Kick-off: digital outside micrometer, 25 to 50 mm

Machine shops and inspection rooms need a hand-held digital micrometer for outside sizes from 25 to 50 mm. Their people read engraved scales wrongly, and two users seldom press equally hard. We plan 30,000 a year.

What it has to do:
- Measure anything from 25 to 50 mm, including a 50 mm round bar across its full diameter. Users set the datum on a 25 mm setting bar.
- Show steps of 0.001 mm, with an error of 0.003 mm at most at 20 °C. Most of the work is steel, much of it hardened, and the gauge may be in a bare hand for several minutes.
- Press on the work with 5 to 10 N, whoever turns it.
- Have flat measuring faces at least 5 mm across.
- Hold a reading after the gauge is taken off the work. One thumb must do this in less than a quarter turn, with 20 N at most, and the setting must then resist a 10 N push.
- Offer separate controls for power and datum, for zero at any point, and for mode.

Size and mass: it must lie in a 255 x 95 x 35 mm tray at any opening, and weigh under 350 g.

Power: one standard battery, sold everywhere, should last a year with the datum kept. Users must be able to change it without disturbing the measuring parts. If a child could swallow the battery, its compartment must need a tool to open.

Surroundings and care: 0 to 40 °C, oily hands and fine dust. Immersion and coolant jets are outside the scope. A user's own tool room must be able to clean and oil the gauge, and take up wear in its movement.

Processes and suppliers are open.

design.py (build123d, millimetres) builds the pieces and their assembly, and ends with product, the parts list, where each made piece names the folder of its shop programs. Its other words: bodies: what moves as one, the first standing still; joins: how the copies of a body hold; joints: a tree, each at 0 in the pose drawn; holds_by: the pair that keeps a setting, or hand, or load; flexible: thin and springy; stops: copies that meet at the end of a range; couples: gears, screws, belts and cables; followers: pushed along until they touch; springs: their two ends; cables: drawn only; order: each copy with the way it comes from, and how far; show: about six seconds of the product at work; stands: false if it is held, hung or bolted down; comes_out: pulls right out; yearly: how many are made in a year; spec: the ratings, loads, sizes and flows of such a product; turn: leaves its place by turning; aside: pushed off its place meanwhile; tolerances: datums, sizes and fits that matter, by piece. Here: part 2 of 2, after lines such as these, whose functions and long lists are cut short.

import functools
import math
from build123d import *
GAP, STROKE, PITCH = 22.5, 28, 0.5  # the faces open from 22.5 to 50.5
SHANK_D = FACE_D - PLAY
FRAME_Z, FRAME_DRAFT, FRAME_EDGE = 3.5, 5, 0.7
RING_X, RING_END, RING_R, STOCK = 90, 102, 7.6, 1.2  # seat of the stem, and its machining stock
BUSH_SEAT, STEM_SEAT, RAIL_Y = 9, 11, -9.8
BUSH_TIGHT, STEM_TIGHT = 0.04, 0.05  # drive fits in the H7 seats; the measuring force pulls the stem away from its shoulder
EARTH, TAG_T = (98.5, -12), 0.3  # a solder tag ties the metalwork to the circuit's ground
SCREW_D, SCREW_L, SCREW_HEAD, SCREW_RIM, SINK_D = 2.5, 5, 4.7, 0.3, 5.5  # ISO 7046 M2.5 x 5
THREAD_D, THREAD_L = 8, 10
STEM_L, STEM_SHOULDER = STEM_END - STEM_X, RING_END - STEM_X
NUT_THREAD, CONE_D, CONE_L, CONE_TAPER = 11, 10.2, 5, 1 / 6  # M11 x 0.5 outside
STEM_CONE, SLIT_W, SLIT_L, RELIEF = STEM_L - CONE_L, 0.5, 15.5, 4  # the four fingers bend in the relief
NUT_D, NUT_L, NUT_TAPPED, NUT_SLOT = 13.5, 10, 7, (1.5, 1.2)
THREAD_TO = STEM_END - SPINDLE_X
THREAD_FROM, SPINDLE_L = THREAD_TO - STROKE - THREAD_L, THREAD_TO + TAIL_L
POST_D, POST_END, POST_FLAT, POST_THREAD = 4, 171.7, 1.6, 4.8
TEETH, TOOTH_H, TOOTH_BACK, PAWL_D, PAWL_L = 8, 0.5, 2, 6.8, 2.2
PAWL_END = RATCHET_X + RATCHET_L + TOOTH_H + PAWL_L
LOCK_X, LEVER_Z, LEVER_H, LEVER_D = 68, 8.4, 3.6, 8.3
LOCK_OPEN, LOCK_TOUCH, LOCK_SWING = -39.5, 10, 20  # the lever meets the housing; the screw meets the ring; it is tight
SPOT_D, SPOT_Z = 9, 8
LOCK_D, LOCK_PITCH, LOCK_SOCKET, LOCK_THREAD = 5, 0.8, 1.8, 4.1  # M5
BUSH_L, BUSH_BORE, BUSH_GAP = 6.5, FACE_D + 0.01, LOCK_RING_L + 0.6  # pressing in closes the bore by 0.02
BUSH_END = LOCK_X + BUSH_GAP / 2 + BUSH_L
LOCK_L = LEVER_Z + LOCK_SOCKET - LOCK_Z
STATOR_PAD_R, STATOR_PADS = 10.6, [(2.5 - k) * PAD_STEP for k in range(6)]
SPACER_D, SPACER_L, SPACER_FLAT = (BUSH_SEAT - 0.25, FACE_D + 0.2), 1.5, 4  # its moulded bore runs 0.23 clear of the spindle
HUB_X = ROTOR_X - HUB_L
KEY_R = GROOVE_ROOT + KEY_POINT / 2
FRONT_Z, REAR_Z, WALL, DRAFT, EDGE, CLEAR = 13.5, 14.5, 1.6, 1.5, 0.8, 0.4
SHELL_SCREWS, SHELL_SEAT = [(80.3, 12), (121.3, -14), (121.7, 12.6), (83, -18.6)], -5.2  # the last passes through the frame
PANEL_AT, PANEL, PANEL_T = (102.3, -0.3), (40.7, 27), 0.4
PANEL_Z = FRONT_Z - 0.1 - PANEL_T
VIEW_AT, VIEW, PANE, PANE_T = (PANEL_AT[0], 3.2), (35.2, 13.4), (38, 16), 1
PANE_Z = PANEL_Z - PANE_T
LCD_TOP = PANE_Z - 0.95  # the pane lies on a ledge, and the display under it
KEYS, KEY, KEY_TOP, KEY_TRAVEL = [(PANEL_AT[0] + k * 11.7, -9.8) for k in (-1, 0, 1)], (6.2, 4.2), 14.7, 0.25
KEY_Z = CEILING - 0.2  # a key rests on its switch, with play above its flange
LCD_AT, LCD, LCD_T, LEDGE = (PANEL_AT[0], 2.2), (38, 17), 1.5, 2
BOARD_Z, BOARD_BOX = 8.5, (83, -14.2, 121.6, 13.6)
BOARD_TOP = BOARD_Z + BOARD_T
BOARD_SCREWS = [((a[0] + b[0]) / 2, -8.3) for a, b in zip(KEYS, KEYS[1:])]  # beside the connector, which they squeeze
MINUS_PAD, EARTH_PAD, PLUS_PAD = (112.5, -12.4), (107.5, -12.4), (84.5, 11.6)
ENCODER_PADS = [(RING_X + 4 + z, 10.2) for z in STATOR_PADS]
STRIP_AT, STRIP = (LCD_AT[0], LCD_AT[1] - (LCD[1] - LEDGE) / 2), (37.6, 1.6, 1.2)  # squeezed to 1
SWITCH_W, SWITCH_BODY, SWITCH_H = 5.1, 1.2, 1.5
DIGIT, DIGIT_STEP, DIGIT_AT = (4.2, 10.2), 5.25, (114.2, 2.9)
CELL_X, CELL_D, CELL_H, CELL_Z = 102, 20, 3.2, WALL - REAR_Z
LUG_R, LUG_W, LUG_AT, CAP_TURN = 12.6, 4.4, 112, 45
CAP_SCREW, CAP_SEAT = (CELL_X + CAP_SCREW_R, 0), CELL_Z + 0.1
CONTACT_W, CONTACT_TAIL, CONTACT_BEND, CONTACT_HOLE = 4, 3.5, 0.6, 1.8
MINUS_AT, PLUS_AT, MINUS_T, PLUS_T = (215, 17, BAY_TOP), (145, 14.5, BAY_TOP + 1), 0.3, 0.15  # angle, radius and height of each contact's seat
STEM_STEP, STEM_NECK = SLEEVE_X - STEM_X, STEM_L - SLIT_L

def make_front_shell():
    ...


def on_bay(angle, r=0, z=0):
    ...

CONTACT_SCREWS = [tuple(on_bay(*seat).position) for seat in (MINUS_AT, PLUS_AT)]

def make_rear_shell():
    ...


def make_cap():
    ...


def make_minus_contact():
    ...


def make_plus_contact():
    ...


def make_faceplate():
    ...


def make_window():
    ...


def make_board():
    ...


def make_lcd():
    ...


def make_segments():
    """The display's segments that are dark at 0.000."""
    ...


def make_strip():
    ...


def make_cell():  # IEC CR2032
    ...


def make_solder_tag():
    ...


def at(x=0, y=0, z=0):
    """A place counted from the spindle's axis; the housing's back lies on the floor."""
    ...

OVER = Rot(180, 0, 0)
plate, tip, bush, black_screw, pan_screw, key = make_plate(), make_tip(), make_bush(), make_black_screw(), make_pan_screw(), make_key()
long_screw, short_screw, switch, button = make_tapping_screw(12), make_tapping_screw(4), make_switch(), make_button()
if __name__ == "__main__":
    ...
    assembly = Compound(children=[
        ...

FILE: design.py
        at(*EARTH, FRAME_Z) * make_solder_tag(),  # Solder tag-1
        at(*EARTH, FRAME_Z + TAG_T) * pan_screw,  # Tag screw-1
        at() * make_front_shell(),  # Front shell-1
        at() * make_rear_shell(),  # Rear shell-1
        *[at(x, y, SHELL_SEAT) * OVER * long_screw for x, y in SHELL_SCREWS],  # Shell screw
        at(*PANEL_AT, PANEL_Z) * make_faceplate(),  # Faceplate-1
        at(*VIEW_AT, PANE_Z) * make_window(),  # Window-1
        at(*LCD_AT, LCD_TOP - LCD_T) * make_lcd(),  # LCD-1

        at(*DIGIT_AT, LCD_TOP) * make_segments(),  # LCD segments-1
        at(*STRIP_AT, BOARD_TOP) * make_strip(),  # Elastomer connector-1
        at(*KEYS[0], KEY_Z) * key,  # Red key-1
        *[at(*spot, KEY_Z) * key for spot in KEYS[1:]],  # Grey key
        *[at(*spot, BOARD_TOP) * switch for spot in KEYS],  # Switch
        *[at(*spot, BOARD_TOP + SWITCH_H - 0.6) * button for spot in KEYS],  # Switch button
        at(0, 0, BOARD_Z) * make_board(),  # Main board-1
        *[at(x, y, BOARD_Z) * OVER * short_screw for x, y in BOARD_SCREWS],  # Small screw
        *[at(x, y, z + t) * short_screw for (x, y, z), t in zip(CONTACT_SCREWS, (MINUS_T, PLUS_T))],  # Small screw
        at(*CAP_SCREW, CAP_SEAT) * OVER * short_screw,  # Small screw-5
        at() * on_bay(*MINUS_AT) * Rot(0, 0, 180) * make_minus_contact(),  # Minus contact-1
        at() * on_bay(*PLUS_AT) * Rot(0, 0, 180) * make_plus_contact(),  # Plus contact-1
        at(CELL_X, 0, CELL_Z) * make_cell(),  # Cell-1
        at() * on_bay(LUG_AT, 0, -REAR_Z) * make_cap(),  # Battery cap-1
    ])

AXIS = dict(at=[0, 0, REAR_Z], axis=[1, 0, 0])
TURNS = 360 / PITCH  # degrees of the thimble for a millimetre
BLUE, STEEL, BRASS = "#1f3358 plastic", "free-cutting steel 11SMnPb30", "brass C360"
LCD_NAME, SWITCH_NAME = "segment LCD glass 6 digits, 4 commons, 38 x 17 x 1.5, for an elastomer connector", "tactile switch 5.1 x 5.1 x 1.5, surface mount, 2.6 N"


def made(folder, material, finish, **more):
    return dict(folder=folder, material=material, finish=finish, **more)


def thread(male, d, pitch, start, end):
    return {"male": male, "d": d, "pitch": pitch, "from": list(start), "to": list(end)}


def axial(male, d, pitch, z0, z1):
    return thread(male, d, pitch, (0, 0, z0), (0, 0, z1))


def put(*copies, way=(0, 0, 1), travel=30):
    return {"put": list(copies), "from": list(way), "travel": travel}


def copies(name, *numbers):
    return [f"{name}-{n}" for n in numbers]


def tag(seat, thickness):
    """Where a lead is soldered to a cell contact."""
    return tuple((on_bay(*seat) * Pos(CONTACT_TAIL - 1, 0, thickness)).position)


def lead(finish, *points):
    return {"d": 0.5, "finish": finish, "through": [["frame", [x, y, z + REAR_Z], list(way)] for (x, y, z), way in points]}


UP, DOWN, AFT, FORE, ASIDE = (0, 0, 1), (0, 0, -1), (1, 0, 0), (-1, 0, 0), (0, 1, 0)
PAN_SCREW = {"bought": "pan-head screw ISO 7045 M2x4, thread lock", "material": "steel", "finish": "zinc steel", "threads": [axial(True, 2, 0.4, 0, -4)]}
KEY_NAMES = {"set key": "Red key-1", "zero key": "Grey key-1", "mode key": "Grey key-2"}

product = {
    "name": "Digital outside micrometer 25-50 mm",
    "yearly": 30000,
    "stands": False,
    "pieces": {
        "Frame": made("frame", "steel C45", "#2a6f9e paint", threads=[thread(False, LOCK_D, LOCK_PITCH, (LOCK_X, 0, SPOT_Z), (LOCK_X, 0, BUSH_SEAT / 2))]),
        "Insulating plate": made("plate", "ABS", BLUE),
        "Anvil": made("anvil", "bolt steel 23MnB4", "blackened steel"),

        "Spindle": made("spindle", "stainless steel 420", "stainless steel", threads=[axial(True, THREAD_D, PITCH, THREAD_FROM, THREAD_TO)]),
        "Guide bush": made("bush", BRASS, "brass"),
        "Lock ring": made("lock_ring", BRASS, "brass"),
        "Stem": made("stem", STEEL, "blackened steel", threads=[axial(False, THREAD_D, PITCH, STEM_L - THREAD_L, STEM_L), axial(True, NUT_THREAD, PITCH, STEM_NECK + RELIEF, STEM_CONE)]),
        "Taper nut": made("taper_nut", BRASS, "brass", threads=[axial(False, NUT_THREAD, PITCH, 0, NUT_TAPPED)]),

        "Sleeve": made("sleeve", "ABS", BLUE),
        "Thimble grip": made("grip", "ABS", BLUE),
        "Ratchet post": made("post", STEEL, "blackened steel"),
        "Ratchet ring": made("ratchet_ring", "sintered steel", "steel"),
        "Pawl ring": made("pawl_ring", "sintered steel", "steel"),
        "Ratchet spring": made("ratchet_spring", "spring steel", "steel"),
        "Ratchet knob": made("knob", "ABS", BLUE),
        "Lock screw": made("lock_screw", BRASS, "brass", threads=[axial(True, LOCK_D, LOCK_PITCH, 0, LOCK_L - LOCK_SOCKET)]),
        "Lock lever": made("lever", "zinc", "chrome"),
        "Rotor spring": made("rotor_spring", "stainless steel 304", "stainless steel"),
        "Spacer": made("spacer", "acetal (POM)", "white plastic"),
        "Rotor hub": made("hub", BRASS, "brass"),
        "Rotor key": made("rotor_key", "stainless steel 420", "stainless steel"),
        "Key spring": made("key_spring", "stainless spring steel 301", "stainless steel", flexible=True),
        "Rotor": made("rotor", "FR4", "green"),
        "Gap washer": made("gap_washer", "PET", "white plastic"),
        "Stator": made("stator", "FR4", "green"),
        "Front shell": made("front_shell", "ABS", BLUE),
        "Rear shell": made("rear_shell", "ABS", BLUE),
        "Faceplate": made("faceplate", "aluminium 5052-H32", "#dcdce2 paint"),
        "Window": made("window", "PC", "clear"),
        "Red key": made("key", "silicone", "#e8281e plastic"),
        "Grey key": made("key", "silicone", "#8c9498 plastic"),
        "Main board": made("board", "FR4", "green"),
        "Minus contact": made("minus_contact", "phosphor bronze", "nickel", flexible=True),
        "Plus contact": made("plus_contact", "phosphor bronze", "nickel", flexible=True),
        "Battery cap": made("cap", "ABS", BLUE),
        "Carbide tip": {"bought": "tungsten carbide gauge tip 6.4 x 2 with pilot 2.96 x 1.2, face lapped parallel to its back", "material": "tungsten carbide", "finish": "#77756e paint", "grams": 1.05},
        "Black screw": {"bought": "countersunk cross-head screw ISO 7046 M2.5x5, black, nylon locking patch", "material": "steel", "finish": "blackened steel", "threads": [axial(True, SCREW_D, 0.45, -1.4, -SCREW_L)]},
        "Ratchet screw": PAN_SCREW,
        "Tag screw": PAN_SCREW,
        "Solder tag": {"bought": "solder tag M2, straight", "material": "brass, tinned", "finish": "tinned", "grams": 0.061},
        "Ratchet washer": {"bought": "ISO7089 M2.5"},
        "Spring washer": {"bought": "curved spring washer 5.4 x 8 x 0.15, 0.7 high", "material": "spring steel", "finish": "blackened steel", "flexible": True, "grams": 0.03},
        "Shell screw": {"bought": "TAPPING 1.7x12"},
        "Small screw": {"bought": "TAPPING 1.7x4"},
        "LCD": {"bought": LCD_NAME, "material": "glass", "finish": "#93bd9a plastic", "grams": 2.3},
        "LCD segments": {"bought": LCD_NAME, "material": "polariser film", "finish": "black plastic", "grams": 0.01},
        "Elastomer connector": {"bought": "elastomer LCD connector strip 37.6 x 1.6 x 1.2, sponge type", "material": "silicone", "finish": "black rubber", "grams": 0.08},
        "Switch": {"bought": SWITCH_NAME, "material": "pa6", "finish": "black plastic", "grams": 0.1},
        "Switch button": {"bought": SWITCH_NAME, "material": "brass", "finish": "brass", "grams": 0.02},
        "Cell": {"bought": "lithium coin cell CR2032, 3 V, 0.22 Ah", "material": "nickel steel can with filling", "finish": "steel", "grams": 2.95},
    },
    "bodies": {
        "frame": ["Frame-1"],
        "spindle": ["Spindle-1", "Carbide tip-2", "Ratchet post-1", "Ratchet washer-1", "Ratchet screw-1", "Ratchet spring-1"],
        "rotor": ["Rotor hub-1", "Rotor key-1", "Key spring-1", "Rotor-1", "Spacer-1"],  # the spacer is a loose thrust washer, and the key floats by hundredths
        "knob": ["Ratchet knob-1", "Ratchet ring-1", "Thimble grip-1"],
        "pawl": ["Pawl ring-1"],
        "lock": ["Lock screw-1", "Lock lever-1", "Black screw-5"],
        **{name: [key, f"Switch button-{n}"] for n, (name, key) in enumerate(KEY_NAMES.items(), 1)},  # a key only rests on its button
    },
    "joins": [
        ["Anvil-1", "Frame-1", "glue"], ["Carbide tip-1", "Anvil-1", "solder"], ["Carbide tip-2", "Spindle-1", "solder"],
        *[[copy, "Frame-1", "press"] for copy in ("Guide bush-1", "Guide bush-2", "Stem-1")], ["Sleeve-1", "Stem-1", "press"],
        ["Ratchet post-1", "Spindle-1", "press"], ["Thimble grip-1", "Ratchet knob-1", "glue"], ["Ratchet knob-1", "Ratchet ring-1", "glue"],
        ["Lock lever-1", "Lock screw-1", "press"], ["Rotor-1", "Rotor hub-1", "glue"], ["Key spring-1", "Rotor hub-1", "snap"], ["Stator-1", "Frame-1", "glue"],
        ["Faceplate-1", "Front shell-1", "glue"], ["Window-1", "Faceplate-1", "glue"], ["LCD-1", "Front shell-1", "glue"],
        *[[switch, "Main board-1", "solder"] for switch in copies("Switch", 1, 2, 3)],
    ],
    "joints": [
        # Beyond its stroke the spindle screws right out, for cleaning and to reach the taper nut
        {"name": "spindle", "type": "screw", "on": "frame", "moves": "spindle", **AXIS, "pitch": PITCH, "range": [0, (STROKE + THREAD_L) * TURNS], "comes_out": True},
        {"name": "rotor", "type": "hinge", "on": "frame", "moves": "rotor", **AXIS},
        {"name": "ratchet", "type": "hinge", "on": "spindle", "moves": "knob", **AXIS},  # it slips only when turned backward, to close the faces; forward its teeth catch
        {"name": "pawl", "type": "slide", "on": "spindle", "moves": "pawl", **AXIS, "range": [0, TOOTH_H + 0.1]},  # a pull on the knob lifts it further, until the spring is solid
        {"name": "lock", "type": "screw", "on": "frame", "moves": "lock", "at": [LOCK_X, 0, REAR_Z], "axis": DOWN, "pitch": LOCK_PITCH, "range": [LOCK_OPEN, LOCK_SWING], "holds_by": ["Lock screw-1", "Frame-1"]},
        *[{"name": name, "type": "slide", "on": "frame", "moves": name, "at": [*spot, KEY_TOP + REAR_Z], "axis": DOWN, "range": [0, KEY_TRAVEL]} for name, spot in zip(KEY_NAMES, KEYS)],
    ],
    "stops": [{"joint": "spindle", "at": 0, "between": ["Ratchet post-1", "Stem-1"]},
              {"joint": "lock", "at": LOCK_OPEN, "between": ["Lock lever-1", "Front shell-1"]}, {"joint": "lock", "at": LOCK_SWING, "between": ["Lock screw-1", "Lock ring-1"]}],
    "couples": [{"follows": "rotor", "drive": "spindle", "ratio": 1, "between": ["Rotor key-1", "Spindle-1"]}],
    "followers": [{"joint": "pawl", "between": ["Pawl ring-1", "Ratchet ring-1"], "toward": -1}],
    "springs": [{"copy": "Ratchet spring-1", "from": ["pawl", [PAWL_END, 0, REAR_Z]], "to": ["spindle", [POST_END, 0, REAR_Z]]},
                {"copy": "Rotor spring-1", "from": ["frame", [BUSH_END, 0, REAR_Z]], "to": ["rotor", [HUB_X - SPACER_L, 0, REAR_Z]]}],
    "cables": [
        lead("black rubber", (tag(MINUS_AT, MINUS_T), UP), ((RING_X + 2, -13.2, -5.5), AFT), ((*MINUS_PAD, -1), UP), ((*MINUS_PAD, BOARD_Z), UP)),
        lead("red rubber", (tag(PLUS_AT, PLUS_T), UP), ((*PLUS_PAD, -FRAME_Z), UP), ((*PLUS_PAD, BOARD_Z), UP)),
        lead("green rubber", ((EARTH[0] + 8.7, EARTH[1], FRAME_Z + TAG_T), UP), ((*EARTH_PAD, BOARD_Z), UP)),
        # The last two are the screen and the core of one screened lead
        *[lead("#c8781e plastic", ((RING_X, STATOR_PAD_R, -z), AFT), ((*pad, BOARD_Z), UP)) for z, pad in zip(STATOR_PADS, ENCODER_PADS)],
    ],
    "order": [
        put("Frame-1"),
        put("Guide bush-1", way=FORE, travel=20), put("Lock ring-1", way=AFT, travel=45), put("Guide bush-2", way=AFT, travel=40),  # a stepped punch sets each bush's depth
        put("Rotor spring-1", way=AFT), put("Spacer-1", way=AFT),
        put("Stem-1", way=AFT), put("Sleeve-1", way=AFT, travel=40), put("Taper nut-1", way=AFT),
        {"group": "encoder", "steps": [put("Rotor hub-1"), put("Rotor key-1", way=ASIDE), {"put": ["Key spring-1"], "path": [[0, 0.5, 0], [-10, 0, 0]]},
                                       *[put(copy, way=AFT) for copy in ("Rotor-1", "Gap washer-1", "Stator-1")]]},
        put("@encoder", way=ASIDE),  # the spindle centres the stator, through the hub, before its glue sets
        {"group": "spindle", "steps": [
            put("Spindle-1"), put("Carbide tip-2", way=FORE), put("Ratchet post-1", way=AFT), put("Thimble grip-1", way=AFT, travel=60),
            *[put(copy, way=AFT) for copy in ("Ratchet ring-1", "Pawl ring-1", "Ratchet spring-1", "Ratchet washer-1", "Ratchet screw-1", "Ratchet knob-1")]]},
        # Its tip lifts the key against its spring. Its thread is oiled; the taper nut is set by trial, and the sprung fingers hold it
        {**put("@spindle", way=AFT, travel=140), "aside": {"Rotor key-1": [0, SHANK_D / 2 - KEY_R, 0]}},
        {"group": "anvil", "steps": [put("Anvil-1"), put("Carbide tip-1", way=AFT)]},
        put("@anvil", way=AFT, travel=12),  # held parallel to the spindle's face by a gauge block while the glue sets
        put("Solder tag-1"), put("Tag screw-1"),
        put("Lock screw-1"), put("Spring washer-1"), put("Lock lever-1"), put("Black screw-5"),
        {"group": "display", "steps": [
            put("Front shell-1"), put("Window-1"), put("Faceplate-1"), put("LCD-1", "LCD segments-1", way=DOWN), put("Elastomer connector-1", *KEY_NAMES.values(), way=DOWN),
            {"group": "board", "steps": [put("Main board-1"), *[put(f"Switch-{n}", f"Switch button-{n}") for n in (1, 2, 3)]]},
            put("@board", way=DOWN), put(*copies("Small screw", 1, 2), way=DOWN)]},
        put("@display"),
        {"group": "back", "steps": [put("Rear shell-1"), put("Minus contact-1", "Plus contact-1"), put(*copies("Small screw", 3, 4))]},
        put("@back", way=DOWN),
        put(*copies("Shell screw", 1, 2, 3, 4), way=DOWN),
        put("Insulating plate-1"), put(*copies("Black screw", 1, 2)),
        put("Insulating plate-2", way=DOWN), put(*copies("Black screw", 3, 4), way=DOWN),
        put("Cell-1", way=DOWN),
        {**put("Battery cap-1", way=DOWN), "turn": {"at": [CELL_X, 0, 0], "axis": UP, "angle": -CAP_TURN}},
        put("Small screw-5", way=DOWN),
    ],
    "show": [{"move": {"set key": KEY_TRAVEL}, "seconds": 0.3}, {"move": {"set key": 0}, "seconds": 0.3}, {"move": {"lock": -30}, "seconds": 0.4},
             {"move": {"spindle": 27.5 * TURNS}, "seconds": 2}, {"move": {"spindle": 12.5 * TURNS}, "seconds": 1.5},
             {"move": {"ratchet": -180}, "seconds": 1}, {"move": {"lock": LOCK_SWING}, "seconds": 0.8}],
    "tolerances": {"Stem": {"features": [{"at": [(STEM_SEAT + STEM_TIGHT) / 2, 0, STEM_SHOULDER / 2], "size": "h7"}]},
                   "Guide bush": {"features": [{"at": [(BUSH_SEAT + BUSH_TIGHT) / 2, 0, BUSH_L / 2], "size": "h7"}, {"at": [BUSH_BORE / 2, 0, BUSH_L / 2], "size": "H6"}]}},
    "spec": {"size": [202, 84, 29], "grams": 340, "volts": 3,
             "work": [{"drive": "spindle", "by": "finger", "out": "spindle", "travel": (STROKE + THREAD_L) * TURNS, "newtons": 10}],
             "loads": [{"on": "Carbide tip-1", "newtons": 10, "way": FORE}]},
}
